Moulding shops need a Cartesian take-out robot that lifts finished parts out of an injection press, turns them flat and lays them on a conveyor beside it. Lifting them out by hand is slow and puts an operator near the open mould.

The mouldings offer a smooth face of at least 300 x 250 mm, which stands upright in the mould. The robot works all day in warm air with some oil mist. It sells in the middle of the market, at 40 a year.

It stands on the press's adapter, which offers six M14 threads: two 360 mm apart, and four on a 520 x 100 mm rectangle whose centre lies 795 mm further toward the conveyor. There are two 12 mm pins. The cabinet's lead arrives 1.3 m away, on the side opposite the mould, and the adapter's level top reaches that far. Grippers are changed with the mould, and bolt on by four M8 on a 100 mm circle.

The maker cuts, bends, welds, machines and assembles. It buys castings, extrusions, mouldings, heat treatment, circuit boards and standard components.

| Need | Target |
|---|---|
| Moulding | 12 kg, centre 100 mm off the gripper's face, lifted at 8 m/s² |
| Travel: to conveyor / along mould opening / down | 2,130 / 1,000 / 1,250 mm |
| Speed, same order | 1.8 / 0.9 / 2.5 m/s |
| Turn | 90° at 120°/s |
| Mould centre below mounting face | 600 mm |
| Arm and gripper in the mould opening | 400 mm at most |
| Parked, from mounting centreline | 750 mm toward mould, 1,900 mm away |
| Height above mounting face; length | 2,600; 3,600 mm |
| Mass | 700 kg at most |
| Supply | 200 V three-phase, 6 kW; 24 V; air at 6 bar |
| Stop, or loss of air | arm and moulding stay up |
| Mould closing | only with the arm up |

# The design

**What the press asks**

1. **Load cases.** Lifting 12 kg at 8 m/s² takes 12 x (9.8 + 8) = 214 N; I take 215 N. I estimate 54 kg moving vertically with the moulding, 178 kg along the mould opening and 265 kg toward the conveyor. These masses must be confirmed by weighing. The worst static cases are the carriage at the far end of the beam and the cross arm fully out.

**Keeping the mould space free**

2. **The whole cross arm slides.** A fixed arm with a trolley would stand about 1.5 m out over the mould, against 750 mm allowed. So the rails are under the arm and move with it, and the ball blocks stay on the carriage. Parked, the gripper plate ends at 672 mm and the arm's tail at 1,650 mm.

3. **A single-stage vertical arm.** A telescopic arm would be lower, but needs a second set of guides and puts more mass in the mould. The single arm is 1,580 mm long and its top screws stand 2,360 mm up, so the height limit allows it.

4. **A cantilevered, tapered beam.** A leg at the far end would stand beside the conveyor. The moving mass acts 1.63 m beyond the front foot: 265 x 9.8 x 1.63 = 4.2 kN m. Two 4 mm webs, 594 mm deep there, carry this at about 9 MPa without help from the deck. They taper to 234 mm, where the moving mass still gives less than 10 MPa. The taper saves about 35 kg over full-depth webs. The rear bolts hold 4.2 / 0.795 = 5.3 kN of uplift from the moving mass. I estimate that the beam's own weight adds about half as much again to these stresses and to the uplift.

**Three axes from one drive**

5. **Rack and pinion.** A screw of 20 mm lead would turn at 5,400 rpm for 1.8 m/s, over more than 2 m: it would whip. A toothed belt would put a stretching part between the vertical arm and its brake. Each axis gets a module 2 rack, a 25-tooth pinion and a 2 kW servo motor with a brake. Only the gearbox ratio and the rack's length differ.

| Axis | Ratio | Motor speed | Force, rated / peak | What it does |
|---|---|---|---|---|
| Traverse | 4:1 | 2,750 rpm | 973 / 2,903 N | 265 kg and its rotor at 3.3 m/s² on rated force |
| Cross | 5:1 | 1,720 rpm | 1,216 / 3,629 N | 178 kg and its rotor at 5.6 m/s² on rated force |
| Vertical | 3:1 | 2,865 rpm | 730 / 2,177 N | lifts 54 kg at 8 m/s² with 962 N, or 1,077 N with its rotor |

   The highest gearbox torque is 19.1 x 5 = 96 N m, against 160 N m.

6. **Guides.** The cross arm fully out gives a roll moment of about 1.7 kN m. With blocks 330 mm apart along the arm and 400 mm apart across the beam, the worst size 25 and size 30 blocks see about 3 kN each. The size 20 blocks see about 1.3 kN when the lowered arm accelerates sideways. Such blocks are rated above 15 kN. A full-speed run into the traverse stop with both arms out loads the blocks several times higher; this is to be tested against their static rating.

7. **Cross arm section.** About 92 kg hangs 1.3 m beyond the front blocks. A 150 x 150 x 5 steel tube tilts by 0.00036 rad, which moves a gripper 1.6 m below by 0.6 mm. A 100 x 100 x 5 tube would move it by 2 mm.

8. **Holding the vertical arm.** An air cylinder of 40 mm bore with a 16 mm rod pulls 1,056 mm² x 0.4 MPa = 420 N at 4 bar, about the arm's own weight. The motor can work without it. The brake alone holds 9 x 3 / 0.025 = 1,080 N, twice the loaded arm's 530 N.

9. **Overrun.** At 1.8 m/s the traverse carries 430 J, and about 480 J with its rotor and gearing. Its shock absorbers take 620 J. A motor still pushing at its peak adds 2,903 x 0.048 = 139 J, which leaves no margin, so the drive's cut-out time must be worked out or a larger absorber fitted. The other axes bring about 90 and 220 J to absorbers of 310 J. Limit switches trip 3 mm past each stroke, and the absorbers are met at 5 mm.

**A wrist that fits inside the mould**

10. **Aluminium arm.** The extruded 90 x 140 mm section turns its narrow side along the mould opening. It weighs about 11 kg; the same section in steel would weigh 32 kg. An 8 mm wall takes the rails and rack.

11. **A flat cylinder turns the gripper.** Only two positions are needed, so a fourth servo is not worth its mass and cable. The arm is 77 mm wide inside. A round cylinder of 63 mm bore is about 75 mm wide and could not swing there. A flat one of equal area is 50 mm wide. With the gripper upright its lever is 46.7 mm: 1,870 N x 0.0467 = 87 N m at 6 bar, and 75 N m at 5.2 bar. The moulding needs 215 x 0.252 = 54 N m, about 60 N m with the gripper.

12. **Wrist bearings in line.** Crank and gripper leg are one fork, so the shaft carries no drive torque. It runs in two 6004 bearings in bolted cheeks. A round pin places each cheek and a diamond pin clocks it. Two round pins 126 mm apart could bind on small drilling errors.

13. **Suction.** Claws would need a shape for every moulding. Four 100 mm cups pull 4 x 265 = 1,060 N at 0.6 bar below ambient. With an assumed friction of 0.5 they hold 530 N upright, against 215 N. That is for dry parts: oil can bring friction down to about 0.1, which leaves 0.1 x 1,060 = 106 N, less than the moulding's own 118 N, and it would slide off. So a ledge of bent 4 mm aluminium lies under the moulding's lower edge and carries the 215 N. These bend its two slotted tongues with 215 x 0.05 = 10.8 N m, or about 86 MPa, and the sheet yields at about 160 MPa. Each lift swings it by ±43 MPa, against about 115 MPa in fatigue. Two M6 screws of about 4 kN each clamp it under the gripper plate, where friction holds 0.1 x 8,000 = 800 N. The slots set it for mouldings 250 to 320 mm high; a taller one needs a ledge with longer tongues. It reaches 20 mm past the free cups and 28 mm past the cups under vacuum, so a moulding that is flatter than 28 mm, or stands less than that out of the open mould, needs a shorter ledge, or the ledge meets the mould or the conveyor first. Once turned flat, an oily moulding needs 12 x 3.3 = 40 N of friction along the traverse, and has 0.1 x (1,060 - 118) = 94 N.

**Leads, air and safe stops**

14. Three energy chains carry the leads from beam to carriage, carriage to cross arm and cross arm to vertical arm. A side frame brings the connector to the cabinet's lead and surrounds the spare cable. A card on the cross arm gathers twelve sensor signals into one trunk cable.

15. At a stop the flip valve exhausts and its pilot-operated checks shut, so the wrist halts where it is. The vacuum valve is open at rest, and a non-return valve keeps the vacuum if air fails. A separate switch reads a flag on the raised arm and lets the mould close.

**Making 40 a year**

- Beam, carriage, cross arm and head: laser-cut S235 plate, sawn bar and tube, welded. Castings would need patterns for large pieces at low volume. Rail and rack seats are milled after welding, which removes weld distortion. Each rail seat has a 1 mm shoulder, and the welded rack seats have shoulders of 4 and 5 mm.
- Covers, trays, chain carriers and the gripper's ledge: laser-cut and bent sheet.
- Wrist: milled 6061-T6, with turned C45 shaft, spacer and crank pin.
- Pinions: hobbed and case-hardened 16MnCr5, with ground bores.
- Bought: rails, blocks, racks, motors, gearboxes, cylinders, valves, chains, absorbers, switches and cups.

**Assembly and service**

1. Weld, machine and paint the beam. Bolt on the side frame, rails, rack, trays and absorbers.
2. Screw the carriage to its blocks and fit its drive.
3. Build the cross axis on the bench, hoist it onto two 10 mm dowels, and fit its drive, card and valves.
4. Pin the flip cylinder in the vertical arm through a hatch, build the wrist, add the head, and hoist this axis onto two more dowels.
5. Fit the vertical drive, mast, gripper, chains and leads. The drive plates' 10.5 mm holes for M8 let each backlash be set.
6. In service, the hatch reaches the flip cylinder's pin, cushions, switches and air fittings.

**Check against the brief**

| Target | Verdict |
|---|---|
| Moulding and lift | met by calculation: dry parts by suction, oily ones up to 320 mm high on the ledge, if they stand at least 28 mm out of the mould; others need another ledge, not drawn yet, so the buyer must give the range of parts; suction on oily parts to be tested |
| Travels | met: 2,130 / 1,000 / 1,250 mm |
| Speeds | met within the motors' 3,000 rpm |
| Turn | 90° met; 120°/s to be tested with the throttles set |
| Mould centre | met: 705 mm below the mounting face |
| Room in the opening | 343 mm with the ledge; the hose loop to be tested |
| Parked | met: 672 and 1,650 mm |
| Height; length | met: 2,360; 3,250 mm with lifting lugs |
| Mass | estimated at 620 to 670 kg; to be weighed |
| Supply | 200 V, 24 V and 6 bar met; the motors' 3 x 2 kW is shaft power, so all three at full load would draw over 6 kW: the controller must limit them, and the draw is to be measured |
| Stop, or loss of air | arm met by its brake; vacuum holding time to be tested |
| Mould closing | the arm-up switch gives the signal; if it sticks on, the mould could close on the arm, so a second signal must be added; the interlock with the press is to be tested |
| Mounting and gripper threads | met: M14 at 360 and at 520 x 100 mm, 795 mm apart; M8 on a 100 mm circle. Both 12 mm pin holes are round, 836 mm apart: one must become a slot, and the buyer must give the pins' places |
| All day in warm air and oil mist | nitrile cups suit oil; the EPDM grommets and edge trims swell in it and must become nitrile; the motors' heating over the cycle is to be worked out |
| 40 a year; middle price | processes suit the volume; not costed |

**Open points and trade-offs.** The rod end's ball and the fork's slot are both 21 mm wide, so about half the forks will need fitting until the slot is widened to 21.1 mm. The tool flange sits on two round dowels only 28 mm apart, and a few in a hundred may bind. The cross and vertical axes also sit on two round dowels each, 250 and 183 mm apart, and some of these may need fitting. In each of these three pairs one pin must become a diamond pin, as in the cheeks. The balance cylinder has no receiver tank, so its pull will vary during fast strokes and the motor makes up the difference. Sag at the gripper with both arms out is to be measured.

design.py (build123d, millimetres) builds the pieces and their assembly, and ends with product, the parts list, where each made piece names the folder of its shop programs. Its other words: bodies: what moves as one, the first standing still; joins: how the copies of a body hold; joints: a tree, each at 0 in the pose drawn; loops: pins that close a linkage; couples: gears, screws, belts and cables; cables: drawn only; order: each copy with the way it comes from, and how far; show: about six seconds of the product at work; stands: false if it is held, hung or bolted down; mounted: what a wall, door or bench holds; edge: stands at a table's edge; carries: the load of its use; yearly: how many are made in a year; spec: the ratings, loads, sizes and flows of such a product; drives: what moves each axis; tools: tool points with their payload. Part 1 of 5:

FILE: design.py
"""Three-axis servo take-out robot for an injection press, with a pneumatic flip wrist and a suction tool."""
import math
from collections import namedtuple
from functools import cache

from build123d import *


X, Y, Z = Vector(1, 0, 0), Vector(0, 1, 0), Vector(0, 0, 1)
SIDES = (-1, 1)

# ---------------------------------------------------------------- standards
THREAD_PITCH = {3: 0.5, 4: 0.7, 5: 0.8, 6: 1, 8: 1.25, 10: 1.5, 12: 1, 33: 1.5}  # M12 is fine, for switches, and M33 for shock absorbers
CLEARANCE = {3: 3.4, 4: 4.5, 5: 5.5, 6: 6.6, 8: 9, 10: 11, 14: 15.5}
COUNTERBORE = {4: 8, 5: 10, 6: 11, 8: 15}
CAP_HEAD = {3: (5.5, 2.5), 4: (7, 3), 5: (8.5, 4), 6: (10, 5), 8: (13, 6), 10: (16, 8)}  # ISO 4762: head, key
G14, G14_PITCH = 13.16, 1.337  # G1/4 pipe thread
LEAD_IN, WASHER_T = 0.5, 1.6
AXIS_DOWEL_D, AXIS_DOWEL_L = 10, 24  # two at each bolted joint hold the axes square to each other

# profile rails with ball blocks, ISO 12090
Guide = namedtuple("Guide", "width tall waist pitch screw sink height gap block_w block_l steel_l along across deep")
GUIDE_30 = Guide(28, 26, 20.5, 80, 8, 12, 45, 6, 60, 97, 70, 40, 40, 12)
GUIDE_25 = Guide(23, 22, 16.6, 60, 6, 9, 40, 5.5, 48, 84, 58, 35, 35, 8)
GUIDE_20 = Guide(20, 17.5, 14.6, 60, 5, 8.5, 30, 4.6, 44, 77.5, 50.5, 36, 32, 6)
SEAT, SEAT_PLAY = 1, 0.4  # rails, racks and blocks lie in milled seats, against a shoulder
PLATE, BRACKET_T, SHEET, THIN = 15, 5, 4, 2
TUBE, TUBE_WALL, ARM_WALL, TUBE_R = 150, 4, 5, 8

# ---------------------------------------------------------------- strokes
TRAVERSE_STROKE = 2130
CROSS_STROKE = 1000
VERTICAL_STROKE = 1250
FLIP_SWING = 90
TRIP, OVERRUN = 3, 5  # from the end of a stroke to its limit switch, and to its shock absorber

# ---------------------------------------------------------------- servo drive, the same on three axes but for its ratio
MODULE, PINION_TEETH, PRESSURE_ANGLE, BACKLASH = 2, 25, 20, 0.15
TOOTH_PITCH, PINION_R = math.pi * MODULE, MODULE * PINION_TEETH / 2
PINION_FACE, PINION_HUB_D, PINION_HUB_L, PINION_Z = 21, 44, 16, -42
SET_SCREW_Z = PINION_FACE + PINION_HUB_L / 2
RACK, RACK_HOLE_BACK, RACK_HOLE_TEETH, RACK_SINK = 20, 10, 20, 7
RACK_SEAT = 43  # from the drive's mounting face to the rack's
TRAVERSE_TEETH, CROSS_TEETH, VERTICAL_TEETH = 364, 180, 213
RACK_BACK, RACK_SEAT_FRONT = MODULE - RACK, -MODULE - 1  # from the pitch line; the seat ends clear of the pinion's tips
DRIVE_PLATE_L, DRIVE_PLATE_W, DRIVE_PLATE_T = 150, 100, 12
DRIVE_SCREWS = [(i * 62, j * 22) for i in SIDES for j in SIDES]
DRIVE_SCREW_HOLE, PINION_WINDOW, GEARBOX_SINK = 10.5, 62, 6.5  # the oversize holes set the backlash
GEARBOX_W, GEARBOX_L, GEARBOX_SPIGOT, GEARBOX_CIRCLE = 90, 95, 80, 100
RATIOS, SPEEDS = {"traverse": 4, "cross": 5, "vertical": 3}, {"traverse": 1800, "cross": 900, "vertical": 2500}  # mm/s; no motor passes its rated 3000 rpm
OUTPUT_D, OUTPUT_L, KEY, KEY_L, KEY_SUNK, KEYWAY_TO = 22, 48, 6, 28, 3.5, 13.8  # DIN 6885
MOTOR_W, MOTOR_L, MOTOR_SPIGOT, MOTOR_CIRCLE, MOTOR_FLANGE = 100, 198, 95, 115, 10
MOTOR_SHAFT_D, MOTOR_SHAFT_L, ENCODER_L = 24, 45, 34
MOTOR_Z = DRIVE_PLATE_T + GEARBOX_L
POWER_PLUG_Z, ENCODER_PLUG_Z, PLUG_REACH, PLUG_GRIP = 110, 181, 92, 25
MOTOR_WATTS, MOTOR_RATED, MOTOR_PEAK, GEARING_YIELD = 2000, 6.4, 19.1, 0.95  # N m
GUARD_W, GUARD_H, GUARD_FRONT, GUARD_BACK, GUARD_FOOT = 68, 31, -17, 30, 18  # round the pinion of a level axis
GUARD_SCREWS, GUARD_KEY_HOLE, GUARD_NOTCH = [(i * 47, 6) for i in SIDES], 16, 11
SHROUD_T, SHROUD_BORE, SHROUD_FRONT, SHROUD_BACK, SHROUD_END, SHROUD_SINK = 20, 60, -20, 36, 51, 11  # round the vertical pinion, between head and arm
SHROUD_SCREWS = [(-4, k * 42) for k in SIDES]

# ---------------------------------------------------------------- end stops, switches, cable clamps and earth lugs
# At full speed and with the payload, the traverse brings 480 J to its absorber, the cross arm 90 J and the vertical arm 220 J.
Absorber = namedtuple("Absorber", "stroke body reach joules")
ABSORBERS = {"Long": Absorber(48, 108, 81, 620), "Short": Absorber(23, 83, 55, 310)}
ABSORBER_D, ABSORBER_OUT, PLUNGER_D, PLUNGER_HEAD_D, PLUNGER_HEAD_L, RING_D, RING_T = 33, 12, 10, 25, 13, 40, 7
STOP_W, STOP_T, STOP_H, STOP_AXIS = 50, 20, 54, 29
STOP_RIB_T, STOP_RIB_L, STOP_RIB_TOP = 12, 130, 60
LONG_REACH, SHORT_REACH = (OVERRUN + a.reach + ABSORBER_OUT for a in ABSORBERS.values())  # from a striker's face to its lug's
SENSOR_D, SENSOR_L, SENSOR_GAP, SWITCH_NUT_T = 12, 60, 2, 4
PAD_L, PAD_HOLES = 50, [(0, j * 16) for j in SIDES]
LANE, CLAMP_W, CLAMP_H, CLAMP_BORE = 14, 15, 18, 11
LUG_T, LUG_REACH, LUG_TUBE, LUG_WASHER = 1.7, 18, 5.5, 0.7  # the washer's teeth are drawn flat

# ---------------------------------------------------------------- traverse beam
BEAM_END, DECK_Z, DECK_W, DECK_T = 280, 620, 480, 6
BEAM_L = 3100
BEAM_TIP, WEB_TOP, WEB_X = BEAM_END - BEAM_L, DECK_Z - DECK_T, 222
HEEL_Y, HAUNCH_Y, TIP_Z = -760, -1900, 380  # the taper toward the tip
LIP_H, LIP_T, BELLY_INSET = 50, 6, 8
FOOT_L, FOOT_T, FOOT_RELIEF, FOOT_PIN_D = 160, 20, 3, 12  # the beam stands on its two milled feet alone
REAR_FOOT_Y, REAR_FOOT_BOLTS, REAR_FOOT_PIN = 270, [(i * 180, 45) for i in SIDES], (0, 45)  # six M14 and two pins go down into the press's adapter, outside the beam
FRONT_FOOT_Y, FRONT_FOOT_W, FRONT_FOOT_BOLTS, FRONT_FOOT_PIN = -480, 580, [(i * 260, j * 50) for i in SIDES for j in SIDES], (260, 0)
LIFT_X, LIFT_Z, LIFT_REACH, LIFT_R, LIFT_HOLE, LIFT_H = 150, 530, 45, 30, 30, 120  # four lugs for the crane's shackles
PEDESTAL_RIB_YS, BEAM_RIB_YS, BEAM_RIB_H, RIB_RIM = (-150, FRONT_FOOT_Y, -715), (-1200, -1600, -2000, -2350), 210, 55
TRAVERSE_RAIL_X, TRAVERSE_RAIL_Y, TRAVERSE_RAIL_L = 200, -1025, 2600
BEAM_PAD_W, BEAM_PAD_T, RACK_PAD_W, RACK_PAD_H, RACK_PAD_SEAT = 40, 15, 20, 35, 5
TRAVERSE_RAIL_Z = DECK_Z + BEAM_PAD_T - SEAT
TRAY_W, TRAY_H, TRAY_L, TRAY_END = 160, 30, 1350, -60  # in two lengths
TRAY_HOLES = [(0, TRAY_END - TRAY_L / 2 + k * 530) for k in (-1, 0, 1)]
TRAY_SCREWS = [(x, y - k * TRAY_L) for k in range(2) for x, y in TRAY_HOLES]
CABLE_SLOT_Y, CABLE_SLOT_L, CABLE_SLOT_W, CABLE_SLOT_R, CABLE_EXIT_Z = -10, 140, 50, 20, 500
TRAVERSE_STOP_X, DECK_EARTH = 128, (57, 70)

# ---------------------------------------------------------------- base frame
FRAME_X, FRAME_YS = -1305, (-680, 160)
FRAME_FLANGE_W, FRAME_FLANGE_H, FRAME_FLANGE_T = 220, 165, 10
FRAME_SCREW_Y, FRAME_SCREW_ZS = 94, (45, 125)
FRAME_SCREWS = [(j * FRAME_SCREW_Y, z) for j in SIDES for z in FRAME_SCREW_ZS]
FRAME_PAD_W, FRAME_PAD_T, FRAME_PAD_RIM = 30, 12, 15  # inside the web
FRAME_FACE = -WEB_X - SHEET
FRAME_TIE_L = FRAME_FACE - FRAME_FLANGE_T - FRAME_X - TUBE / 2
FRAME_SIDE_L = FRAME_YS[1] - FRAME_YS[0] + TUBE
FRAME_HOLES = [(x, z) for x in (130, 190) for z in (50, 100)]  # for through bolts to the press's adapter
POST, POST_H, POST_Y = 80, 130, -20
CONNECTOR_W, CONNECTOR_H, CONNECTOR_L, CONNECTOR_Z = 56, 110, 70, 68
CONNECTOR_SCREWS = [(j * 16, k * 49) for j in SIDES for k in SIDES]
EARTH_GLAND, EARTH_GLAND_L = (CONNECTOR_W / 2, 0, 55), 10
FRAME_EARTH_Y, BEAM_EARTH_Z = 90, 250

# ---------------------------------------------------------------- carriage and saddle
CARRIAGE_W, CARRIAGE_FRONT, CARRIAGE_BACK = 480, -155, 290
CARRIAGE_Z = TRAVERSE_RAIL_Z + GUIDE_30.height - SEAT
CARRIAGE_TOP = CARRIAGE_Z + PLATE
TRAVERSE_BLOCKS = [(i * TRAVERSE_RAIL_X, y) for i in SIDES for y in (-80, 160)]
TRAVERSE_BLOCK_SINK = 8
TRAVERSE_DRIVE_X, TRAVERSE_DRIVE_Y = -133, 208
CARRIAGE_STRIKER, STRIKER_Y, SADDLE_STRIKER = Vector(STOP_W, 30, 45), 20, Vector(20, 30, 35)
TRAVERSE_STOP_Y = CARRIAGE_STRIKER.Y / 2 + LONG_REACH
TRAVERSE_SENSORS = [(TRAVERSE_STOP_X + (STOP_W + STOP_RIB_T) / 2, STRIKER_Y + j * (TRAVERSE_STOP_Y - TRIP)) for j in SIDES]  # each switch sees the top of a stop's rib
CARRIAGE_CLAMP_Y, CARRIAGE_EARTH_Y = 235, -65
CHEEK_X, CHEEK_T, CHEEK_H, CHEEK_SCREW_YS, CHEEK_RIM, SADDLE_EAR_W = 125, 25, 71, (-95, 117), 11, 50  # the screws stand clear of the cross arm
CHEEK_FRONT, CHEEK_BACK, CHEEK_SEAT_W = CHEEK_SCREW_YS[0] - CHEEK_RIM, CHEEK_SCREW_YS[1] + CHEEK_RIM, 32
SADDLE_L, SADDLE_W, SADDLE_Z = 420, 170, CARRIAGE_TOP + CHEEK_H - SEAT
SADDLE_TOP = SADDLE_Z + PLATE
CROSS_RAIL_Y, CROSS_BLOCK_X, CROSS_SENSOR_X = 52, 165, 60
CROSS_BLOCKS = [(i * CROSS_BLOCK_X, j * CROSS_RAIL_Y) for i in SIDES for j in SIDES]
CROSS_DRIVE_X, CROSS_DRIVE_Y = 125, 131
TABLE_L, TABLE_FRONT, TABLE_BACK, TABLE_CLAMP_X = 170, 86, 200, 177
TABLE_LEG_T, TABLE_LEG_W, TABLE_LEG_H, TABLE_LEG_X = 10, 80, 100, 74
TABLE_Z = SADDLE_TOP + TABLE_LEG_H

# ---------------------------------------------------------------- mast, which carries two chains' ends
MAST_FOOT_L, MAST_FOOT_W, MAST_FOOT_T, MAST_SCREW_XS = 320, 40, 10, (-90, -30, 30, 90)
MAST_BACK, MAST_POST, MAST_POST_R, MAST_POST_X, MAST_POST_H, MAST_LEAN = -120, 25, 4, 131, 540, 3.3
MAST_Y, MAST_Z = MAST_BACK - MAST_POST / 2, CARRIAGE_TOP + MAST_FOOT_T
MAST_BAR_L, MAST_BAR_W, MAST_BAR_T, MAST_BAR_ZS = 230, 25, 8, (1040, 1130)
MAST_EARTH_X = 86
HOOD_W, HOOD_Z, HOOD_H, HOOD_LIP, ROOF_L, ROOF_SLOPE = 152, 985, 258, 100, 230, 18
ROOF_HOLE_XS, ROOF_HOLE_ALONG = (-39, -13), 150
SHELF_L, SHELF_W, SHELF_T = 120, 175, 8

# ---------------------------------------------------------------- cross arm
CROSS_RAIL_Z = SADDLE_TOP - SEAT + GUIDE_25.height
ARM_PAD_W, ARM_PAD_T, CROSS_RAIL_X, CROSS_RAIL_L = 30, 12, -640, 1980
ARM_Z = CROSS_RAIL_Z + ARM_PAD_T - SEAT
ARM_TOP, ARM_AXIS = ARM_Z + TUBE, ARM_Z + TUBE / 2
ARM_TAIL, ARM_NOSE = -1646, 407
LEDGE_W, LEDGE_H, LEDGE_SEAT = 28, 16, 4
CROSS_STOP_XS = (SADDLE_L / 2 + SHORT_REACH, -SADDLE_L / 2 - SHORT_REACH - CROSS_STROKE)
CROSS_DOG_X = CROSS_SENSOR_X + TRIP + ARM_PAD_W / 2
CROSS_DOG_XS = (CROSS_DOG_X, -CROSS_DOG_X - CROSS_STROKE)
ARM_FLANGE_W, HEAD_SCREW_Y = 202, 89  # the screws go in from behind, beside the tube
FLANGE_SEAT = (ARM_FLANGE_W + 2, TUBE + 2, TUBE_R)  # in the head plate's back
HEAD_SCREWS, HEAD_DOWELS = [(j * HEAD_SCREW_Y, k * 55) for j in SIDES for k in SIDES], [(j * HEAD_SCREW_Y, -j * 22) for j in SIDES]
ARM_CLAMP_AT, ARM_EARTH = (30, 35), (-455, -22)
BOX_X, BOX_L, BOX_W, BOX_H, BOX_FOOT = -365, 150, 96, 60, 17
COVER_SCREWS = [(i * 55, j * 60) for i in SIDES for j in SIDES]
GROMMET_D, GROMMET_Y, GROMMET_Z = 32, 18, 34
CARD_L, CARD_W, CARD_T, CARD_HOLE, STANDOFF = 132, 84, 1.6, 3.2, 8
CARD_SCREWS = [(i * 61, j * 37) for i in SIDES for j in SIDES]
TRUNK_SOCKET = (-52, 8)
LIMIT_SOCKETS, ARM_SOCKETS = [(-30, 16 * k - 24) for k in range(4)], [*[(34, y) for y in (-28.5, -10.5, 2, 16, 31)], (8, 28)]
CARD_Z = ARM_TOP + THIN + STANDOFF
REGULATOR_AT, REGULATOR_SCREWS = (-200, -28), [(j * 15, j * 32) for j in SIDES]
REGULATOR_W, REGULATOR_PORT, REGULATOR_IN_Z, REGULATOR_OUT_X, REGULATOR_OUT_Z = 50, 32, 18, -10, 50
VALVES_AT, VALVE_SCREWS = (-105, -15), [(i * 34, 0) for i in SIDES]
UNIT_FOOT = 6

# ---------------------------------------------------------------- head
HEAD_X = ARM_NOSE + PLATE - SEAT
HEAD_FACE = HEAD_X + PLATE
HEAD_FRONT, HEAD_BACK, HEAD_Z, HEAD_TOP = -108, 196, 782, 1175
HEAD_FLANGE_W, HEAD_FLANGE_T = 70, 8
BRACKET_SCREWS = [(x, z) for x in (385, 412) for z in (796, 822)]
CLIP_SCREWS = [(380, 1070), (390, 915)]
VERTICAL_RAIL_Y, VERTICAL_BLOCK_SINK = 58, 7.5
VERTICAL_BLOCKS = [(j * VERTICAL_RAIL_Y, z) for j in SIDES for z in (822, 965)]
VERTICAL_DRIVE_Y, VERTICAL_DRIVE_Z = 10, 1035
VERTICAL_STOP_Y, BOTTOM_SWITCH_Y = 125, 104
ARM_UP_Y, ARM_UP_Z, TARGET_X = -HEAD_SCREW_Y, 890, HEAD_FACE + 10  # the flag and the cap's ear pass their switches at this x
SWITCH_L, SWITCH_H, SWITCH_FRONT, SWITCH_FACE, SWITCH_EAR, SWITCH_SCREW_YS = 69, 80, -122, -80, 10, (-62, -40)
SWITCH_NOSE, SWITCH_AXIS, SWITCH_HOOD_L, SWITCH_HOOD_H, SWITCH_GLAND = 8, 60, 48, 45, Vector(-16, -101, 93)
BALANCE_X, BALANCE_Y, BALANCE_Z = 392, 160, 812.5
BALANCE_HOLE, BALANCE_WASHER = 15, 2.5  # the wide hole lets the rod line up with the rails before its nut is tightened
BALANCE_SHELF_T, STEADY_T, BALANCE_RIM = 12, 8, 9

# air cylinders: the balance cylinder to ISO 15552, and a flat one whose oval piston has the area of that bore
AirCylinder = namedtuple("AirCylinder", "bore stroke width depth body cap screws collar collar_l rod thread pitch thread_l")
BALANCE = AirCylinder(40, 1310, 54, 54, 1415, 33, 38, 35, 21, 16, 12, 1.25, 32)
FLIP = AirCylinder(63, 80, 50, 92, 190, 33, None, 32, 8, 20, 16, 1.5, 32)
FLIP_PISTON_W, FLIP_PISTON_L, FLIP_FITTING_X, FLIP_ELBOW_ANGLE = 42, 83, 16, 35  # cushion screws and reed switches lie beside the ports
BALANCE_DRAWN, FLIP_DRAWN = 30, 2.3  # each piston stands so far off its rear cap
BALANCE_SCREWS = [(i * BALANCE.screws / 2, j * BALANCE.screws / 2) for i in SIDES for j in SIDES]

# ---------------------------------------------------------------- vertical arm
PROFILE_X = HEAD_FACE - SEAT + GUIDE_20.height
PROFILE_W, PROFILE_Z, PROFILE_L = 90, 750, 1580
PROFILE_D, PROFILE_WALL, PROFILE_RAIL_WALL, PROFILE_EDGE = 140, 5, 8, 2
PROFILE_TOP, PROFILE_FRONT, PROFILE_RIGHT = PROFILE_Z + PROFILE_L, -PROFILE_D / 2, PROFILE_X + PROFILE_W
BORE_X = (PROFILE_X + PROFILE_RAIL_WALL + PROFILE_RIGHT - PROFILE_WALL) / 2
BORE_Y = PROFILE_D / 2 - PROFILE_WALL
VERTICAL_RAIL_Z, VERTICAL_RAIL_L = 1522, 1540
WALL_SCREWS = [(i * 20, k * 12.5) for i in SIDES for k in SIDES]
INSERT_W, INSERT_T, INSERT_H, INSERT_SCREW_Z, INSERT_BOLT_X, INSERT_BOLT_OUT = 56, 16, 70, 47.5, 18, 0.5  # each is screwed to its own wall first
INSERT_BOLTS = [(BORE_X + i * INSERT_BOLT_X, j * (BORE_Y - INSERT_T / 2 + INSERT_BOLT_OUT)) for i in SIDES for j in SIDES]
INSERT_BOLT_HOLE = 10  # the wide holes take up the extrusion's tolerance
PIVOT_X, PIVOT_Z, PIVOT_PIN_D, PIVOT_PIN_L, EYE_W, EYE_D, EYE_REACH = 514.5, 1049, 12, 80, 32, 24, 32
PIVOT_BLOCK_W, PIVOT_BLOCK_H, PIVOT_BLOCK_LOW, PIVOT_BLOCK_BACK, CLEVIS_W, CLEVIS_TOP = 65, 55, -22.5, 35, EYE_W + 0.2, 16
KEEPER_Z, KEEPER_D, PIVOT_PRESS = 12, 18, 0.012  # a wide washer overlaps the end of the m6 pin
PIVOT_SIDE_SCREWS = [(PROFILE_RIGHT, 25, PIVOT_Z + z) for z in (-12, 22)]
INSERT_SCREW_ZS = (PROFILE_Z + INSERT_SCREW_Z, PROFILE_TOP - INSERT_SCREW_Z)
HATCH_X, HATCH_Z, HATCH_W, HATCH_L, HATCH_R = 514, 962, 70, 266, 8  # in the rear wall, over the flip cylinder's pin, ports, cushions and switches
LID_W, LID_L, LID_T, LID_SCREWS = 80, 290, 3, [(i * 28, k * 139) for i in SIDES for k in SIDES]
END_PLATE_T, CAP_EAR_BACK, FOOT_EAR = 20, 150, 18
TUBE_HOLE, TUBE_HOLE_D, TUBE_CLIP, SPARE_THREAD = (478.5, -57), 12, (497, 931), (517, 1175)
DUCT_W, DUCT_D, DUCT_R, DUCT_X, DUCT_Z, DUCT_L, DUCT_SCREW_ZS = 30, 30, 3, 538, 1100, 850, (1200, 1550, 1900)
DUCT_PORT_Z, DUCT_PORT_D, DUCT_KEY_HOLE, DUCT_PLUG_HEAD = 1135, 22, 8.5, 4
DOG_W, DOG_L, DOG_T, DOG_SCREWS, DOG_SINK = 12, 40, 8, 11, 5
DOGS_AT = [(492, HEAD_TOP + SWITCH_AXIS - TRIP - DOG_L / 2), (476, 2010)]  # the top limit and the dive check, each on a track of its own
FLAG_X, FLAG_L, FLAG_H, FLAG_T, FLAG_LIP, FLAG_SINK = TARGET_X, 79, 55, 25, 13, 14
FLAG_SCREWS, FLAG_HOLES = [(x, k * 16) for x in (48, 68) for k in SIDES], [(6, k * 10) for k in SIDES]
GUIDE_T, GUIDE_Z, GUIDE_L, GUIDE_BACK, GUIDE_FRONT, GUIDE_LIP = 3, 820, 1380, -25, -202, 16
GUIDE_SCREW_Y, GUIDE_SCREW_ZS = -42, [860 + 325 * k for k in range(5)]
GUIDE_EDGE_SCREWS = [(-188, z) for z in (840, 910, 1060, 1130)]
BRACKET_FRONT, BRACKET_Z, BRACKET_H, BRACKET_L, BRACKET_ARM_T = -200, 765, 215, 130, 12

# ---------------------------------------------------------------- wrist and tool
WRIST_X, WRIST_Z, CRANK_R, CRANK_ANGLE = 545, 545, 55, 120  # the crank has its long lever where the tool stands upright
CRANK = Vector(CRANK_R, 0, 0).rotate(Axis.Y, -CRANK_ANGLE)
WRIST_TOP = PROFILE_Z - END_PLATE_T
WRIST_LEFT, WRIST_RIGHT, WRIST_HEAD_W, WRIST_HEAD_H = 476, 622, 68, 62
WRIST_HEAD_SCREWS = [(BORE_X + i * 28, j * 24) for i in SIDES for j in SIDES]
ROD_WINDOW_X, ROD_WINDOW_L, ROD_WINDOW_W, ROD_WINDOW_R = 506, 50, 26, 8
WRIST_CHEEK_T, WRIST_NOSE, CHEEK_RIB_W, CHEEK_RIB_H, CHEEK_WINDOW = 15, 42, 8, 4, (586, 700)
CHEEK_DROP, CHEEK_DROP_X = 11, 540  # the cheeks pass under the heads of the foot's screws
WRIST_CHEEK_SCREWS = [(x, WRIST_TOP - down) for x in (500, 560, 612) for down in (19, 47)]
CHEEK_DOWELS, CHEEK_DOWEL_L = [(x, WRIST_TOP - 33) for x in (486, 612)], 20  # a round and a diamond pin in each cheek bring the two bearings in line
DIAMOND_D, DIAMOND_LAND, DIAMOND_FLANK = 5.98, 1, 30  # the diamond pin's head: across its lands, their width, and the slope of its flanks
DIAMOND_PRESS = 0.02  # H7/r6, so that the pin stays clocked
BEARING_BORE, BEARING_D, BEARING_W, BEARING_Y, BEARING_SHOULDER = 20, 42, 12, 36, 37  # 6004-2RS
CAP_D, CAP_T, CAP_RECESS_D, CAP_RECESS, CAP_CIRCLE = 62, 6, 35, 4.5, 52
CAP_SCREWS = [(CAP_CIRCLE / 2 * math.cos(math.radians(a)), CAP_CIRCLE / 2 * math.sin(math.radians(a))) for a in (30, 150, 270)]
FLIP_GAP, FORK_W, FORK_BORE, FORK_SLOT, FLIP_HUB_R, FLIP_BOSS_R, FLIP_LEG = 21, 61, 22, 26, 25, 16, 102
SHAFT_L, COLLAR_D, SHAFT_TAPER, PRESS, BEARING_PRESS = 102, 26, 4, 0.03, 0.01
CRANK_PIN_D, CRANK_PIN_HEAD, CRANK_PIN_END = 16, 22, 2.8
Circlip = namedtuple("Circlip", "groove groove_w thick back lug lug_w hole gap")
SHAFT_CLIP, PIN_CLIP = Circlip(19, 1.3, 1.2, 2.6, 4, 4, 2, 3.6), Circlip(15.2, 1.1, 1, 2.2, 3.7, 3.4, 1.7, 3.3)  # DIN 471
ROD_END_L, ROD_END_D, ROD_END_W, ROD_END_BALL, ROD_END_THREAD, LOCK_NUT_T = 64, 38, 15, 28.6, 28, 8
FLIP_STOP_Y, FLIP_STOP_TAP, FLIP_STOP_HEAD, FLIP_STOP_LENGTHS, FLIP_FLAT = 22, 25, 6.4, (70, 110), 14.5
FLIP_STOPS = [(WRIST_X + CRANK.X, WRIST_Z + CRANK.Z + FLIP_FLAT), (WRIST_X + 50, WRIST_Z + FLIP_HUB_R)]  # where two bolts' heads meet the fork
FLANGE_W, FLANGE_T, FLANGE_SINK, DOWEL_D, DOWEL_L = 120, 12, 6.5, 6, 16
FLANGE_SCREWS, FLANGE_DOWELS = [(i * 14, j * 20) for i in SIDES for j in SIDES], [(i * 14, 0) for i in SIDES]
TOOL_SCREWS, TOOL_DOWELS = [(i * 50, 0) for i in SIDES] + [(0, j * 50) for j in SIDES], [(45, 45), (-45, -35)]  # the dowels let a tool on one way only
FLANGE_Z = WRIST_Z - FLIP_LEG - FLANGE_T
TOOL_L, TOOL_W, TOOL_T, TOOL_R, TOOL_OFFSET = 240, 280, 6, 20, 7
TOOL_Z = FLANGE_Z - TOOL_T
CUP_D, CUP_H, CUP_THREAD_L, CUP_HOLE = 100, 32, 15, 13.5
CUPS = [(i * 73, j * 54) for i in SIDES for j in SIDES]
EJECTOR_AT, EJECTOR_L, EJECTOR_W, EJECTOR_H = (-14, -114), 92, 44, 66
EJECTOR_PORTS = (-36, -22, -6, 8, 22, 36)  # signal, air and four for vacuum
EJECTOR_SCREWS = [(i * 32, 0) for i in SIDES]
HOSE_POST_AT, HOSE_POST_W, HOSE_POST_T, HOSE_POST_H = (-92, -132), 28, 10, 150
HOSE_POST_SCREWS, HOSE_EYE_D, HOSE_EYE_Z = [(i * 7, 0) for i in SIDES], 20, HOSE_POST_H - HOSE_POST_W / 2
TOOL_LEDGE_X, TOOL_LEDGE_W, TOOL_LEDGE_REACH, TOOL_LEDGE_SET = -125, 250, 20, 35  # its face for the lowest moulding, its width, its reach past the cups, and how far its slots let it out
TOOL_LEDGE_SCREWS, TOOL_TONGUE_W = [(-98, j * 110) for j in SIDES], 30

# ---------------------------------------------------------------- energy chains
# Each runs from its fixed pin along `run`, bends toward `inward` and comes back to its moving pin, which lies `reach` along the run and `rise` above the bend.
# Its links' stops meet at the radius `least`, and at `slack` degrees the wrong way: the two upper chains carry themselves, and the traverse chain's upper run sags.
Chain = namedtuple("Chain", "name links pitch height width bar radius least slack start run inward reach follows rise fixed moving")
CHAIN_WALL, CHAIN_PLAY, CHAIN_PIN, CHAIN_STOP, CHAIN_FOOT, CHAIN_END_L, CHAIN_FLOOR, CHAIN_SAG = 3, 0.3, 12, 4, 5, 62, 5, 800
CHAIN_END_SCREWS, COMB_L, COMB_W, COMB_PITCH = (32, 52), 12, 6, 14
TRAVERSE_CHAIN = Chain("traverse", 37, 80, 44, 140, 32, 95, 90, 2, Vector(0, -140, DECK_Z + THIN + 27), -Y, Z, 85, 1, 119, "base", "carriage")
CROSS_CHAIN = Chain("cross", 36, 46, 38, 110, 26, 118, 85, 0.1, Vector(-140, 0, ARM_TOP + 260), -X, -Z, 430, -1, 0, "carriage", "arm")
VERTICAL_CHAIN = Chain("vertical", 38, 46, 38, 86, 34, 138, 85, 0.1, Vector(PROFILE_RIGHT - 300, -151, 860), Z, X, 1260, -1, 0, "arm", "vertical arm")
CHAINS = (TRAVERSE_CHAIN, CROSS_CHAIN, VERTICAL_CHAIN)


# ================================================================ features
LOW = (Align.CENTER, Align.CENTER, Align.MIN)


def on(point, way=Z, x=None):
    """The place at a point whose z points along `way`."""
    return Location(Plane(origin=point, x_dir=x or (Y if abs(way.X) > 0.9 else X), z_dir=way))


def flat(points, z=0, offset=(0, 0)):
    return [(x + offset[0], y + offset[1], z) for x, y in points]


def block(x0, x1, y0, y1, z0, z1, mode=Mode.ADD):
    with Locations(((x0 + x1) / 2, (y0 + y1) / 2, (z0 + z1) / 2)):
        Box(abs(x1 - x0), abs(y1 - y0), abs(z1 - z0), mode=mode)


def boss(points, way, d, length, mode=Mode.ADD):
    with Locations(*[on(p, way) for p in points]):
        Cylinder(d / 2, length, align=LOW, mode=mode)


def drill(points, way, d, depth):
    boss(points, way, d, depth, Mode.SUBTRACT)


def tap_blind(points, way, size, depth):
    """A thread of that depth, with its core hole three pitches deeper."""
    drill(points, way, size, depth)
    drill(points, way, round(size - THREAD_PITCH[size] + 0.01, 1), depth + 3 * THREAD_PITCH[size])


def counterbore(points, way, size, sink, depth):
    drill(points, way, COUNTERBORE[size], sink)
    drill(points, way, CLEARANCE[size], depth)


def lead_in(point, way, d, size=LEAD_IN):
    with Locations(on(point, way)):
        Cone(d / 2 + size, d / 2, size, align=LOW, mode=Mode.SUBTRACT)


def dowel_hole(points, way, d, depth):
    """A reamed hole with its lead-in."""
    drill(points, way, d, depth)
    for point in points:
        lead_in(point, way, d)


def outline(points, radius=0, plane=Plane.XY):
    with BuildSketch(plane) as sketch:
        with BuildLine():
            Polyline(*points, close=True)
        make_face()
        if radius:
            fillet(sketch.vertices(), radius)
    return sketch.sketch


def rounded(length, width, radius, centre=(0, 0), plane=Plane.XY):
    with BuildSketch(plane) as sketch:
        with Locations(centre):
            RectangleRounded(length, width, radius)
    return sketch.sketch


def hexagon(across_flats, plane=Plane.XY):
    with BuildSketch(plane) as sketch:
        RegularPolygon(across_flats / 2, 6, major_radius=False)
    return sketch.sketch


def tube_section(width, height, wall, radius, plane):
    with BuildSketch(plane) as sketch:
        RectangleRounded(width, height, radius)
        RectangleRounded(width - 2 * wall, height - 2 * wall, radius - wall, mode=Mode.SUBTRACT)
    return sketch.sketch


def folded(corners, thickness, plane):
    """The section of a sheet whose middle runs through these corners, bent at an inner radius of one thickness."""
    points = [Vector(p) for p in corners]
    normals = [Z.cross(b - a).normalized() for a, b in zip(points, points[1:])]
    mitres = [normals[0], *((a + b) / (1 + a.dot(b)) for a, b in zip(normals, normals[1:])), normals[-1]]
    turns = [math.copysign(1, a.cross(b).Z) for a, b in zip(normals, normals[1:])]
    edge = {side: [p + m * side * thickness / 2 for p, m in zip(points, mitres)] for side in SIDES}
    with BuildSketch(plane) as sketch:
        with BuildLine():
            Polyline(*edge[-1], *edge[1][::-1], close=True)
        make_face()
        for side in SIDES:
            for corner, turn in zip(edge[side][1:], turns):
                fillet(sketch.vertices().sort_by_distance(corner)[0], thickness * (1 if side == turn else 2))
    return sketch.sketch


def turned(points):
    """The half section of a round piece about z, from its (radius, z) corners."""
    return outline(points, plane=Plane.XZ)


def on_circle(diameter):
    """Four screws on the diagonals of a bolt circle."""
    half = diameter / 2 * math.sqrt(0.5)
    return [(i * half, j * half) for i in SIDES for j in SIDES]


def rail_holes(guide, length):
    count = int((length - guide.pitch / 2) // guide.pitch) + 1
    return [((k - (count - 1) / 2) * guide.pitch, 0) for k in range(count)]


def block_holes(guide):
    return [(i * guide.along / 2, j * guide.across / 2) for i in SIDES for j in SIDES]


def rack_holes(teeth):
    count = (teeth - RACK_HOLE_TEETH // 2) // RACK_HOLE_TEETH + 1
    return [((k - (count - 1) / 2) * RACK_HOLE_TEETH * TOOTH_PITCH, -RACK_HOLE_BACK) for k in range(count)]


def clamp_holes(lanes):
    return [(i * (lanes * LANE / 2 + 6), 0) for i in SIDES]


def spots(places, points, z=0):
    """Where a unit's hole pattern falls, for each of its places."""
    return [(place * Pos(*p, z)).position for place in places for p in points]


def within(origin, points):
    return [Vector(p) - Vector(origin) for p in points]


# ================================================================ where guides, drives and stops sit
TRAVERSE_RAILS = [on((i * TRAVERSE_RAIL_X, TRAVERSE_RAIL_Y, TRAVERSE_RAIL_Z), Z, Y * i) for i in SIDES]
CROSS_RAILS = [on((CROSS_RAIL_X, j * CROSS_RAIL_Y, CROSS_RAIL_Z), -Z, X * j) for j in SIDES]
VERTICAL_RAILS = [on((PROFILE_X, j * VERTICAL_RAIL_Y, VERTICAL_RAIL_Z), -X, Z) for j in SIDES]
TRAVERSE_RUNNERS = [on((x, y, TRAVERSE_RAIL_Z), Z, Y) for x, y in TRAVERSE_BLOCKS]
CROSS_RUNNERS = [on((x, y, CROSS_RAIL_Z), -Z, X) for x, y in CROSS_BLOCKS]
VERTICAL_RUNNERS = [on((PROFILE_X, y, z), -X, Z) for y, z in VERTICAL_BLOCKS]

# a drive's z points to its motor, and its rack lies along x on the -y side
DRIVES = {"traverse": on((TRAVERSE_DRIVE_X, TRAVERSE_DRIVE_Y, CARRIAGE_TOP), Z, Y),
          "cross": on((CROSS_DRIVE_X, CROSS_DRIVE_Y, TABLE_Z + PLATE), Z, X),
          "vertical": on((HEAD_X, VERTICAL_DRIVE_Y, VERTICAL_DRIVE_Z), -X, Z)}
DRIVE_PLATES = {axis: seat * Rot(0, 0, 90 if axis == "vertical" else 0) for axis, seat in DRIVES.items()}
GUARDS = {axis: DRIVES[axis] * Pos(0, 0, -PLATE) for axis in ("traverse", "cross")}
SHROUD = on((HEAD_FACE, VERTICAL_DRIVE_Y, VERTICAL_DRIVE_Z), X, Y)
TRAVERSE_RACK = DRIVES["traverse"] * Pos((11 - TRAVERSE_TEETH / 2) * TOOTH_PITCH, -PINION_R, -RACK_SEAT)
CROSS_RACK = DRIVES["cross"] * Pos((10 - CROSS_TEETH / 2) * TOOTH_PITCH, -PINION_R, -RACK_SEAT)
VERTICAL_RACK = DRIVES["vertical"] * Pos((VERTICAL_TEETH / 2 - 7) * TOOTH_PITCH, -PINION_R, HEAD_X - PROFILE_X)

# a lug's z is normal to its seat, its face lies on x = 0, and its absorber points along x
TRAVERSE_STOPS = [on((TRAVERSE_STOP_X, STRIKER_Y + TRAVERSE_STOP_Y, DECK_Z), Z, -Y), on((TRAVERSE_STOP_X, STRIKER_Y - TRAVERSE_STOP_Y - TRAVERSE_STROKE, DECK_Z), Z, Y)]
CROSS_STOPS = [on((x, 0, ARM_Z), -Z, X * -math.copysign(1, x)) for x in CROSS_STOP_XS]
VERTICAL_STOPS = [on((HEAD_FACE, VERTICAL_STOP_Y, PROFILE_Z + SHORT_REACH), X, -Z), on((HEAD_FACE, VERTICAL_STOP_Y, PROFILE_TOP - VERTICAL_STROKE - SHORT_REACH), X, Z)]
HEAD_SENSORS = [(ARM_UP_Y, ARM_UP_Z), (BOTTOM_SWITCH_Y, PROFILE_TOP - VERTICAL_STROKE - TRIP)]

# a cable clamp's z is normal to its seat, and its cables lie side by side along x
CARRIAGE_CLAMP, TABLE_CLAMP = Pos(-2 * LANE, CARRIAGE_CLAMP_Y, CARRIAGE_TOP), on((TABLE_CLAMP_X, TABLE_BACK, TABLE_Z + PLATE / 2), Y)
MAST_CLAMP_X, MAST_FACE, ARM_CLAMP = 2 * LANE, MAST_BACK + MAST_BAR_T, on((*ARM_CLAMP_AT, ARM_TOP), Z, Y)

# the flip cylinder hangs from its pin and points at the crank
WRIST = Vector(WRIST_X, 0, WRIST_Z)
PIVOT = Vector(PIVOT_X, 0, PIVOT_Z)
FLIP_LINE = WRIST + CRANK - PIVOT
FLIP_CYLINDER = Location(Plane(origin=PIVOT, x_dir=FLIP_LINE.cross(Y), z_dir=FLIP_LINE))  # its ports face the hatch
FLIP_SHOULDER = FLIP_LINE.length - ROD_END_L - LOCK_NUT_T


def chain_pins(chain, travel=0):
    """The pins of a chain as (along the run, toward the inside) at that travel of its axis."""
    end = chain.reach + chain.follows * travel

    def path(s, run):
        hanging = min(CHAIN_SAG, run - end)
        sag = chain.rise * (hanging / CHAIN_SAG) ** 2
        radius = chain.radius + (chain.rise - sag) / 2  # a short run sags less, and the bend opens
        if s < run:
            return s, 0
        if s < run + math.pi * radius:
            angle = (s - run) / radius
            return run + radius * math.sin(angle), radius * (1 - math.cos(angle))
        u = 2 * run + math.pi * radius - s
        return u, 2 * radius + sag * max(0, 1 - (u - end) / hanging) ** 2

    run = (chain.links * chain.pitch - math.pi * chain.radius + end) / 2
    for _ in range(10):
        pins, s = [(0, 0)], 0
        for _ in range(chain.links):
            for _ in range(6):
                s += chain.pitch - math.dist(pins[-1], path(s, run))
            pins.append(path(s, run))
        run -= (pins[-1][0] - end) / 2
    return pins


def chain_bends(chain, travel=0):
    """The angle at each link's first pin."""
    pins = chain_pins(chain, travel)
    heading = [0] + [(math.degrees(math.atan2(b[1] - a[1], b[0] - a[0])) + 45) % 360 - 45 for a, b in zip(pins, pins[1:])]
    return [b - a for a, b in zip(heading, heading[1:])]


@cache
def chain_places(name):
    """The links' places, then the moving end's: x along the chain, z toward the inside of its bend."""
    chain = next(c for c in CHAINS if c.name == name)
    pins = [chain.start + chain.run * u + chain.inward * v for u, v in chain_pins(chain)]
    axis = chain.run.cross(chain.inward)
    return [on(a, axis.cross(b - a), b - a) for a, b in zip(pins, pins[1:])] + [on(pins[-1], -chain.inward, -chain.run)]


def chain_end(chain, moving):
    """An end bracket's place, its x away from the links and its floor toward -z. The cross chain's fixed end stands on a shelf inside the bend."""
    return chain_places(chain.name)[-1] if moving else on(chain.start, chain.inward * (-1 if chain is CROSS_CHAIN else 1), -chain.run)


def chain_end_holes(chain):
    return [(x, j * (chain.width / 2 - 22)) for x in CHAIN_END_SCREWS for j in SIDES]


def chain_seat(chain, moving):
    """Where an end bracket's screws enter what carries it."""
    return spots([chain_end(chain, moving)], chain_end_holes(chain), -chain.height / 2 - CHAIN_FOOT)


SHELF_AT = Vector(CROSS_CHAIN.start.X, MAST_BACK, chain_seat(CROSS_CHAIN, False)[0].Z - SHELF_T)
BRACKET_AT = Vector(chain_seat(VERTICAL_CHAIN, False)[0].X - BRACKET_T, BRACKET_FRONT, BRACKET_Z)
BRACKET_BACK = HEAD_FRONT - HEAD_FLANGE_T


# ================================================================ traverse beam
FOOT_NOTCH = [(FRONT_FOOT_Y + j * FOOT_L / 2, z) for j in SIDES for z in (FOOT_RELIEF, FOOT_T)[::-j]]
WEB_OUTLINE = [(BEAM_END, FOOT_RELIEF), (BEAM_END, WEB_TOP), (BEAM_TIP, WEB_TOP), (BEAM_TIP, TIP_Z), (HAUNCH_Y, TIP_Z), (HEEL_Y, FOOT_RELIEF), *FOOT_NOTCH]


@cache
def make_right_web():
    with BuildPart() as web:
        extrude(outline(WEB_OUTLINE, plane=Plane.YZ), SHEET, dir=X)
    return web.part


@cache
def make_left_web():
    with BuildPart() as web:
        extrude(outline(WEB_OUTLINE, plane=Plane.YZ), SHEET, dir=X)
        extrude(rounded(CABLE_SLOT_L, CABLE_SLOT_W, CABLE_SLOT_R, (CABLE_SLOT_Y, CABLE_EXIT_Z), Plane.YZ), SHEET, mode=Mode.SUBTRACT)
        drill([(0, tie + y, z) for tie in FRAME_YS for y, z in FRAME_SCREWS], X, CLEARANCE[10], SHEET)
    return web.part


@cache
def make_deck():
    with BuildPart() as deck:
        block(-DECK_W / 2, DECK_W / 2, BEAM_TIP, BEAM_END, -DECK_T, 0)
        extrude(rounded(CABLE_SLOT_L, CABLE_SLOT_W, CABLE_SLOT_R, (0, CABLE_SLOT_Y)), -DECK_T, mode=Mode.SUBTRACT)
        drill(flat(TRAY_SCREWS) + [(p.X, p.Y, 0) for p in chain_seat(TRAVERSE_CHAIN, False)], -Z, 5, DECK_T)
        drill(flat([DECK_EARTH]), -Z, 6, DECK_T)
    return deck.part


@cache
def make_beam_lip():
    with BuildPart() as lip:
        Box(LIP_T, BEAM_L, LIP_H)
    return lip.part


def cross_plate(height, window):
    """A plate between the webs, hanging from the deck."""
    with BuildPart() as plate:
        block(-WEB_X, WEB_X, 0, SHEET, -height, 0)
        if window:
            extrude(rounded(2 * (WEB_X - RIB_RIM), height - 2 * RIB_RIM, 40, (0, -height / 2), Plane.XZ), -SHEET, mode=Mode.SUBTRACT)
    return plate.part


@cache
def make_beam_end():
    return cross_plate(WEB_TOP - FOOT_T, window=False)


@cache
def make_beam_tip():
    return cross_plate(WEB_TOP - TIP_Z, window=False)


@cache
def make_pedestal_diaphragm():
    return cross_plate(WEB_TOP - FOOT_T, window=True)


@cache
def make_beam_diaphragm():
    return cross_plate(BEAM_RIB_H, window=True)


@cache
def make_belly():
    with BuildPart() as belly:
        extrude(folded([(HEEL_Y - SHEET, BELLY_INSET), (HAUNCH_Y, TIP_Z + BELLY_INSET), (BEAM_TIP + SHEET, TIP_Z + BELLY_INSET)], SHEET, Plane.YZ), WEB_X, both=True)
    return belly.part


def beam_foot(width, bolts, pin):
    with BuildPart() as foot:
        Box(width, FOOT_L, FOOT_T, align=LOW)
        drill(flat(bolts), Z, CLEARANCE[14], FOOT_T)
        dowel_hole(flat([pin]), Z, FOOT_PIN_D, FOOT_T)
    return foot.part


@cache
def make_rear_foot():
    return beam_foot(2 * WEB_X, REAR_FOOT_BOLTS, REAR_FOOT_PIN)


@cache
def make_front_foot():
    return beam_foot(FRONT_FOOT_W, FRONT_FOOT_BOLTS, FRONT_FOOT_PIN)


@cache
def make_lifting_lug():
    """Its root lies on x = 0."""
    with BuildPart() as lug:
        extrude(outline([(0, -LIFT_H / 2), (LIFT_REACH + LIFT_R, -LIFT_R), (LIFT_REACH + LIFT_R, LIFT_R), (0, LIFT_H / 2)]), PLATE / 2, both=True)
        fillet(lug.edges().filter_by(Axis.Z).group_by(Axis.X)[-1], LIFT_R - 5)
        drill([(LIFT_REACH, 0, -PLATE / 2)], Z, LIFT_HOLE, PLATE)
    return lug.part

def rail_pad(guide, length, width, thickness):
    """A flat bar whose milled seat, on z = 0, leaves a shoulder for the rail."""
    with BuildPart() as pad:
        block(-length / 2, length / 2, -width / 2, width / 2, SEAT - thickness, SEAT)
        block(-length / 2, length / 2, -guide.width / 2, width / 2, 0, SEAT, Mode.SUBTRACT)
        drill(flat(rail_holes(guide, length)), -Z, guide.screw, thickness)
    return pad.part


@cache
def make_beam_rail_pad():
    return rail_pad(GUIDE_30, TRAVERSE_RAIL_L, BEAM_PAD_W, BEAM_PAD_T)


def rack_seat(teeth, width, height, step):
    """A flat bar whose milled seat, on z = 0, leaves a shoulder for the rack's back."""
    half = round(teeth * TOOTH_PITCH) / 2
    with BuildPart() as bar:
        block(-half, half, RACK_SEAT_FRONT - width, RACK_SEAT_FRONT, step - height, step)
        block(-half, half, RACK_BACK, RACK_SEAT_FRONT, 0, step, Mode.SUBTRACT)
        tap_blind(flat(rack_holes(teeth)), -Z, 6, 15)
    return bar.part


@cache
def make_rack_pad():
    return rack_seat(TRAVERSE_TEETH, RACK_PAD_W, RACK_PAD_H, RACK_PAD_SEAT)


@cache
def make_chain_tray():
    side, floor = (TRAY_W - THIN) / 2, THIN / 2
    with BuildPart() as tray:
        extrude(folded([(-side, TRAY_H), (-side, floor), (side, floor), (side, TRAY_H)], THIN, Plane.XZ.offset(-TRAY_END)), TRAY_L, dir=-Y)
        drill(flat(TRAY_HOLES) + [(p.X, p.Y, 0) for p in chain_seat(TRAVERSE_CHAIN, False)], Z, CLEARANCE[5], THIN)
    return tray.part


# ================================================================ base frame
@cache
def make_frame_side():
    with BuildPart() as tube:
        extrude(tube_section(TUBE, TUBE, TUBE_WALL, TUBE_R, Plane.XZ), FRAME_SIDE_L / 2, both=True)
        drill([(TUBE / 2, j * (FRAME_SIDE_L - TUBE) / 2, 0) for j in SIDES], -X, 10, TUBE_WALL)  # vents
        drill([(0, POST_Y - sum(FRAME_YS) / 2, TUBE / 2)], -Z, 10, TUBE_WALL)
    return tube.part


@cache
def make_frame_tie():
    with BuildPart() as tube:
        extrude(tube_section(TUBE, TUBE, TUBE_WALL, TUBE_R, Plane.YZ), FRAME_TIE_L)
        drill([(x, -TUBE / 2, z - TUBE / 2) for x, z in FRAME_HOLES], Y, 18, TUBE)
    return tube.part


@cache
def make_frame_flange():
    with BuildPart() as flange:
        extrude(rounded(FRAME_FLANGE_W, FRAME_FLANGE_H, 5, (0, FRAME_FLANGE_H / 2), Plane.YZ), FRAME_FLANGE_T)
        drill([(0, y, z) for y, z in FRAME_SCREWS], X, CLEARANCE[10], FRAME_FLANGE_T)
    return flange.part


@cache
def make_frame_pad():
    with BuildPart() as pad:
        block(0, FRAME_PAD_T, -FRAME_PAD_W / 2, FRAME_PAD_W / 2, FRAME_SCREW_ZS[0] - FRAME_PAD_RIM, FRAME_SCREW_ZS[1] + FRAME_PAD_RIM)
        drill([(0, 0, z) for z in FRAME_SCREW_ZS], X, 10, FRAME_PAD_T)
    return pad.part


def tube_cap(size):
    with BuildPart() as cap:
        extrude(rounded(size - TUBE_WALL, size - TUBE_WALL, TUBE_R - TUBE_WALL / 2), SHEET)
    return cap.part


@cache
def make_tube_cap():
    return tube_cap(TUBE)


@cache
def make_post_cap():
    return tube_cap(POST)


@cache
def make_frame_post():
    with BuildPart() as post:
        extrude(tube_section(POST, POST, TUBE_WALL, TUBE_R, Plane.XY), POST_H)
        drill([(POST / 2, y, CONNECTOR_Z + z) for y, z in CONNECTOR_SCREWS], -X, 4, TUBE_WALL)
    return post.part


# ================================================================ carriage, saddle and mast
def drive_seat(drive, origin, way):
    """The window for a pinion, and the threads for its drive plate and guard."""
    drill(within(origin, [DRIVES[drive].position]), way, PINION_WINDOW, PLATE)
    drill(within(origin, spots([DRIVE_PLATES[drive]], DRIVE_SCREWS)), way, 8, PLATE)
    if drive in GUARDS:
        drill(within(origin, spots([DRIVES[drive]], GUARD_SCREWS)), way, 5, PLATE)


@cache
def make_carriage_plate():
    origin, seat = (0, 0, CARRIAGE_Z), (GUIDE_30.block_w + SEAT_PLAY) / 2
    with BuildPart() as plate:
        extrude(rounded(CARRIAGE_W, CARRIAGE_BACK - CARRIAGE_FRONT, 8, (0, (CARRIAGE_BACK + CARRIAGE_FRONT) / 2)), PLATE)
        extrude(rounded(130, 270, 25, (0, 75)), PLATE, mode=Mode.SUBTRACT)  # lightening window
        for i in SIDES:
            block(i * TRAVERSE_RAIL_X - seat, i * TRAVERSE_RAIL_X + seat, CARRIAGE_FRONT, CARRIAGE_BACK, 0, SEAT, Mode.SUBTRACT)
        counterbore([(p.X, p.Y, PLATE) for p in spots(TRAVERSE_RUNNERS, block_holes(GUIDE_30))], -Z, 8, TRAVERSE_BLOCK_SINK, PLATE)
        drive_seat("traverse", origin, -Z)
        drill([(x, MAST_Y, PLATE) for x in MAST_SCREW_XS], -Z, 8, PLATE)
        drill(flat(TRAVERSE_SENSORS), Z, SENSOR_D, PLATE)
        drill(within(origin, spots([CARRIAGE_CLAMP], clamp_holes(4))), -Z, 5, PLATE)
        drill([(-MAST_EARTH_X, CARRIAGE_EARTH_Y, 0)], Z, 6, PLATE)
    return plate.part


@cache
def make_carriage_cheek():
    with BuildPart() as cheek:
        block(-CHEEK_T / 2, CHEEK_T / 2, CHEEK_FRONT, CHEEK_BACK, 0, CHEEK_H)
        tap_blind([(0, y, CHEEK_H) for y in CHEEK_SCREW_YS], -Z, 10, 24)
        dowel_hole([(0, 0, CHEEK_H)], -Z, AXIS_DOWEL_D, AXIS_DOWEL_L / 2)
    return cheek.part


def striker(size):
    with BuildPart() as bar:
        Box(*size, align=LOW)
    return bar.part


@cache
def make_carriage_striker():
    return striker(CARRIAGE_STRIKER)


@cache
def make_saddle_striker():
    return striker(SADDLE_STRIKER)


@cache
def make_saddle():
    end, seat = SADDLE_L / 2, (GUIDE_25.block_w + SEAT_PLAY) / 2
    with BuildPart() as saddle:
        with BuildSketch() as section:
            Rectangle(SADDLE_L, SADDLE_W)
            with Locations((end, 0)):
                Rectangle(TABLE_L, TABLE_BACK, align=(Align.MAX, Align.MIN))
            with Locations(*[(i * CHEEK_X, CHEEK_FRONT) for i in SIDES]):
                Rectangle(SADDLE_EAR_W, CHEEK_BACK - CHEEK_FRONT, align=(Align.CENTER, Align.MIN))
            fillet(section.vertices(), 8)
        extrude(amount=PLATE)
        for j in SIDES:
            block(-end, end, j * CROSS_RAIL_Y - seat, j * CROSS_RAIL_Y + seat, PLATE - SEAT, PLATE, Mode.SUBTRACT)
            block(j * CHEEK_X - CHEEK_SEAT_W / 2, j * CHEEK_X + CHEEK_SEAT_W / 2, CHEEK_FRONT, TABLE_BACK, 0, SEAT, Mode.SUBTRACT)
        drill([(p.X, p.Y, 0) for p in spots(CROSS_RUNNERS, block_holes(GUIDE_25))], Z, CLEARANCE[6], PLATE)
        drill([(i * CHEEK_X, y, 0) for i in SIDES for y in CHEEK_SCREW_YS], Z, CLEARANCE[10], PLATE)
        dowel_hole([(i * CHEEK_X, 0, SEAT) for i in SIDES], Z, AXIS_DOWEL_D, PLATE)
        drill([(i * CROSS_SENSOR_X, 0, 0) for i in SIDES], Z, SENSOR_D, PLATE)
        drill(flat(GUARD_SCREWS, 0, (CROSS_DRIVE_X, CROSS_DRIVE_Y)), Z, GUARD_KEY_HOLE, PLATE)  # a driver reaches the guard's screws through these
    return saddle.part


@cache
def make_table_leg():
    with BuildPart() as leg:
        Box(TABLE_LEG_T, TABLE_LEG_W, TABLE_LEG_H, align=LOW)
    return leg.part


@cache
def make_drive_table():
    origin = (CROSS_DRIVE_X, CROSS_DRIVE_Y, TABLE_Z)
    with BuildPart() as table:
        extrude(rounded(TABLE_L, TABLE_BACK - TABLE_FRONT, 5, (0, (TABLE_BACK + TABLE_FRONT) / 2 - CROSS_DRIVE_Y)), PLATE)
        drive_seat("cross", origin, -Z)
        tap_blind(within(origin, spots([TABLE_CLAMP], clamp_holes(2))), -Y, 5, 10)
    return table.part


@cache
def make_mast_foot():
    with BuildPart() as foot:
        Box(MAST_FOOT_L, MAST_FOOT_W, MAST_FOOT_T, align=LOW)
        drill([(x, 0, 0) for x in MAST_SCREW_XS], Z, CLEARANCE[8], MAST_FOOT_T)
    return foot.part


@cache
def make_mast_post():
    """A square tube along z whose foot is mitred by its lean."""
    with BuildPart() as post:
        extrude(tube_section(MAST_POST, MAST_POST, THIN, MAST_POST_R, Plane.XY.offset(MAST_POST_H)), -MAST_POST_H - MAST_POST)
        split(bisect_by=Plane.XY.rotated((0, MAST_LEAN, 0)))
    return post.part


@cache
def make_mast_cap():
    with BuildPart() as cap:
        extrude(rounded(MAST_POST - THIN, MAST_POST - THIN, MAST_POST_R - THIN / 2), THIN)
    return cap.part


@cache
def make_mast_bar():
    with BuildPart() as bar:
        Box(MAST_BAR_L, MAST_BAR_T, MAST_BAR_W)
        drill([(MAST_CLAMP_X + x, MAST_BAR_T / 2, 0) for x, _ in clamp_holes(4)], -Y, 5, MAST_BAR_T)
        drill([(i * MAST_EARTH_X, MAST_BAR_T / 2, 0) for i in SIDES], -Y, 6, MAST_BAR_T)
    return bar.part


@cache
def make_mast_hood():
    mid, slope = BRACKET_T / 2, math.radians(ROOF_SLOPE)
    corners = [(-HOOD_LIP, mid), (-mid, mid), (-mid, HOOD_H), (ROOF_L * math.cos(slope) - mid, HOOD_H + ROOF_L * math.sin(slope))]
    roof = Pos(0, -mid, HOOD_H) * Rot(ROOF_SLOPE, 0, 0)
    with BuildPart() as hood:
        extrude(folded(corners, BRACKET_T, Plane.YZ), HOOD_W / 2, both=True)
        drill(within((0, MAST_BACK, HOOD_Z), chain_seat(TRAVERSE_CHAIN, True)), Z, CLEARANCE[5], BRACKET_T)
        drill(spots([roof], [(x, ROOF_HOLE_ALONG) for x in ROOF_HOLE_XS], -mid), Plane(roof).z_dir, CLEARANCE[6], BRACKET_T)
    return hood.part


@cache
def make_mast_shelf():
    with BuildPart() as shelf:
        extrude(rounded(SHELF_L, SHELF_W, 3, (SHELF_L / 2, SHELF_W / 2)), SHELF_T)
        drill(within(SHELF_AT, chain_seat(CROSS_CHAIN, False)), -Z, 5, SHELF_T)
    return shelf.part
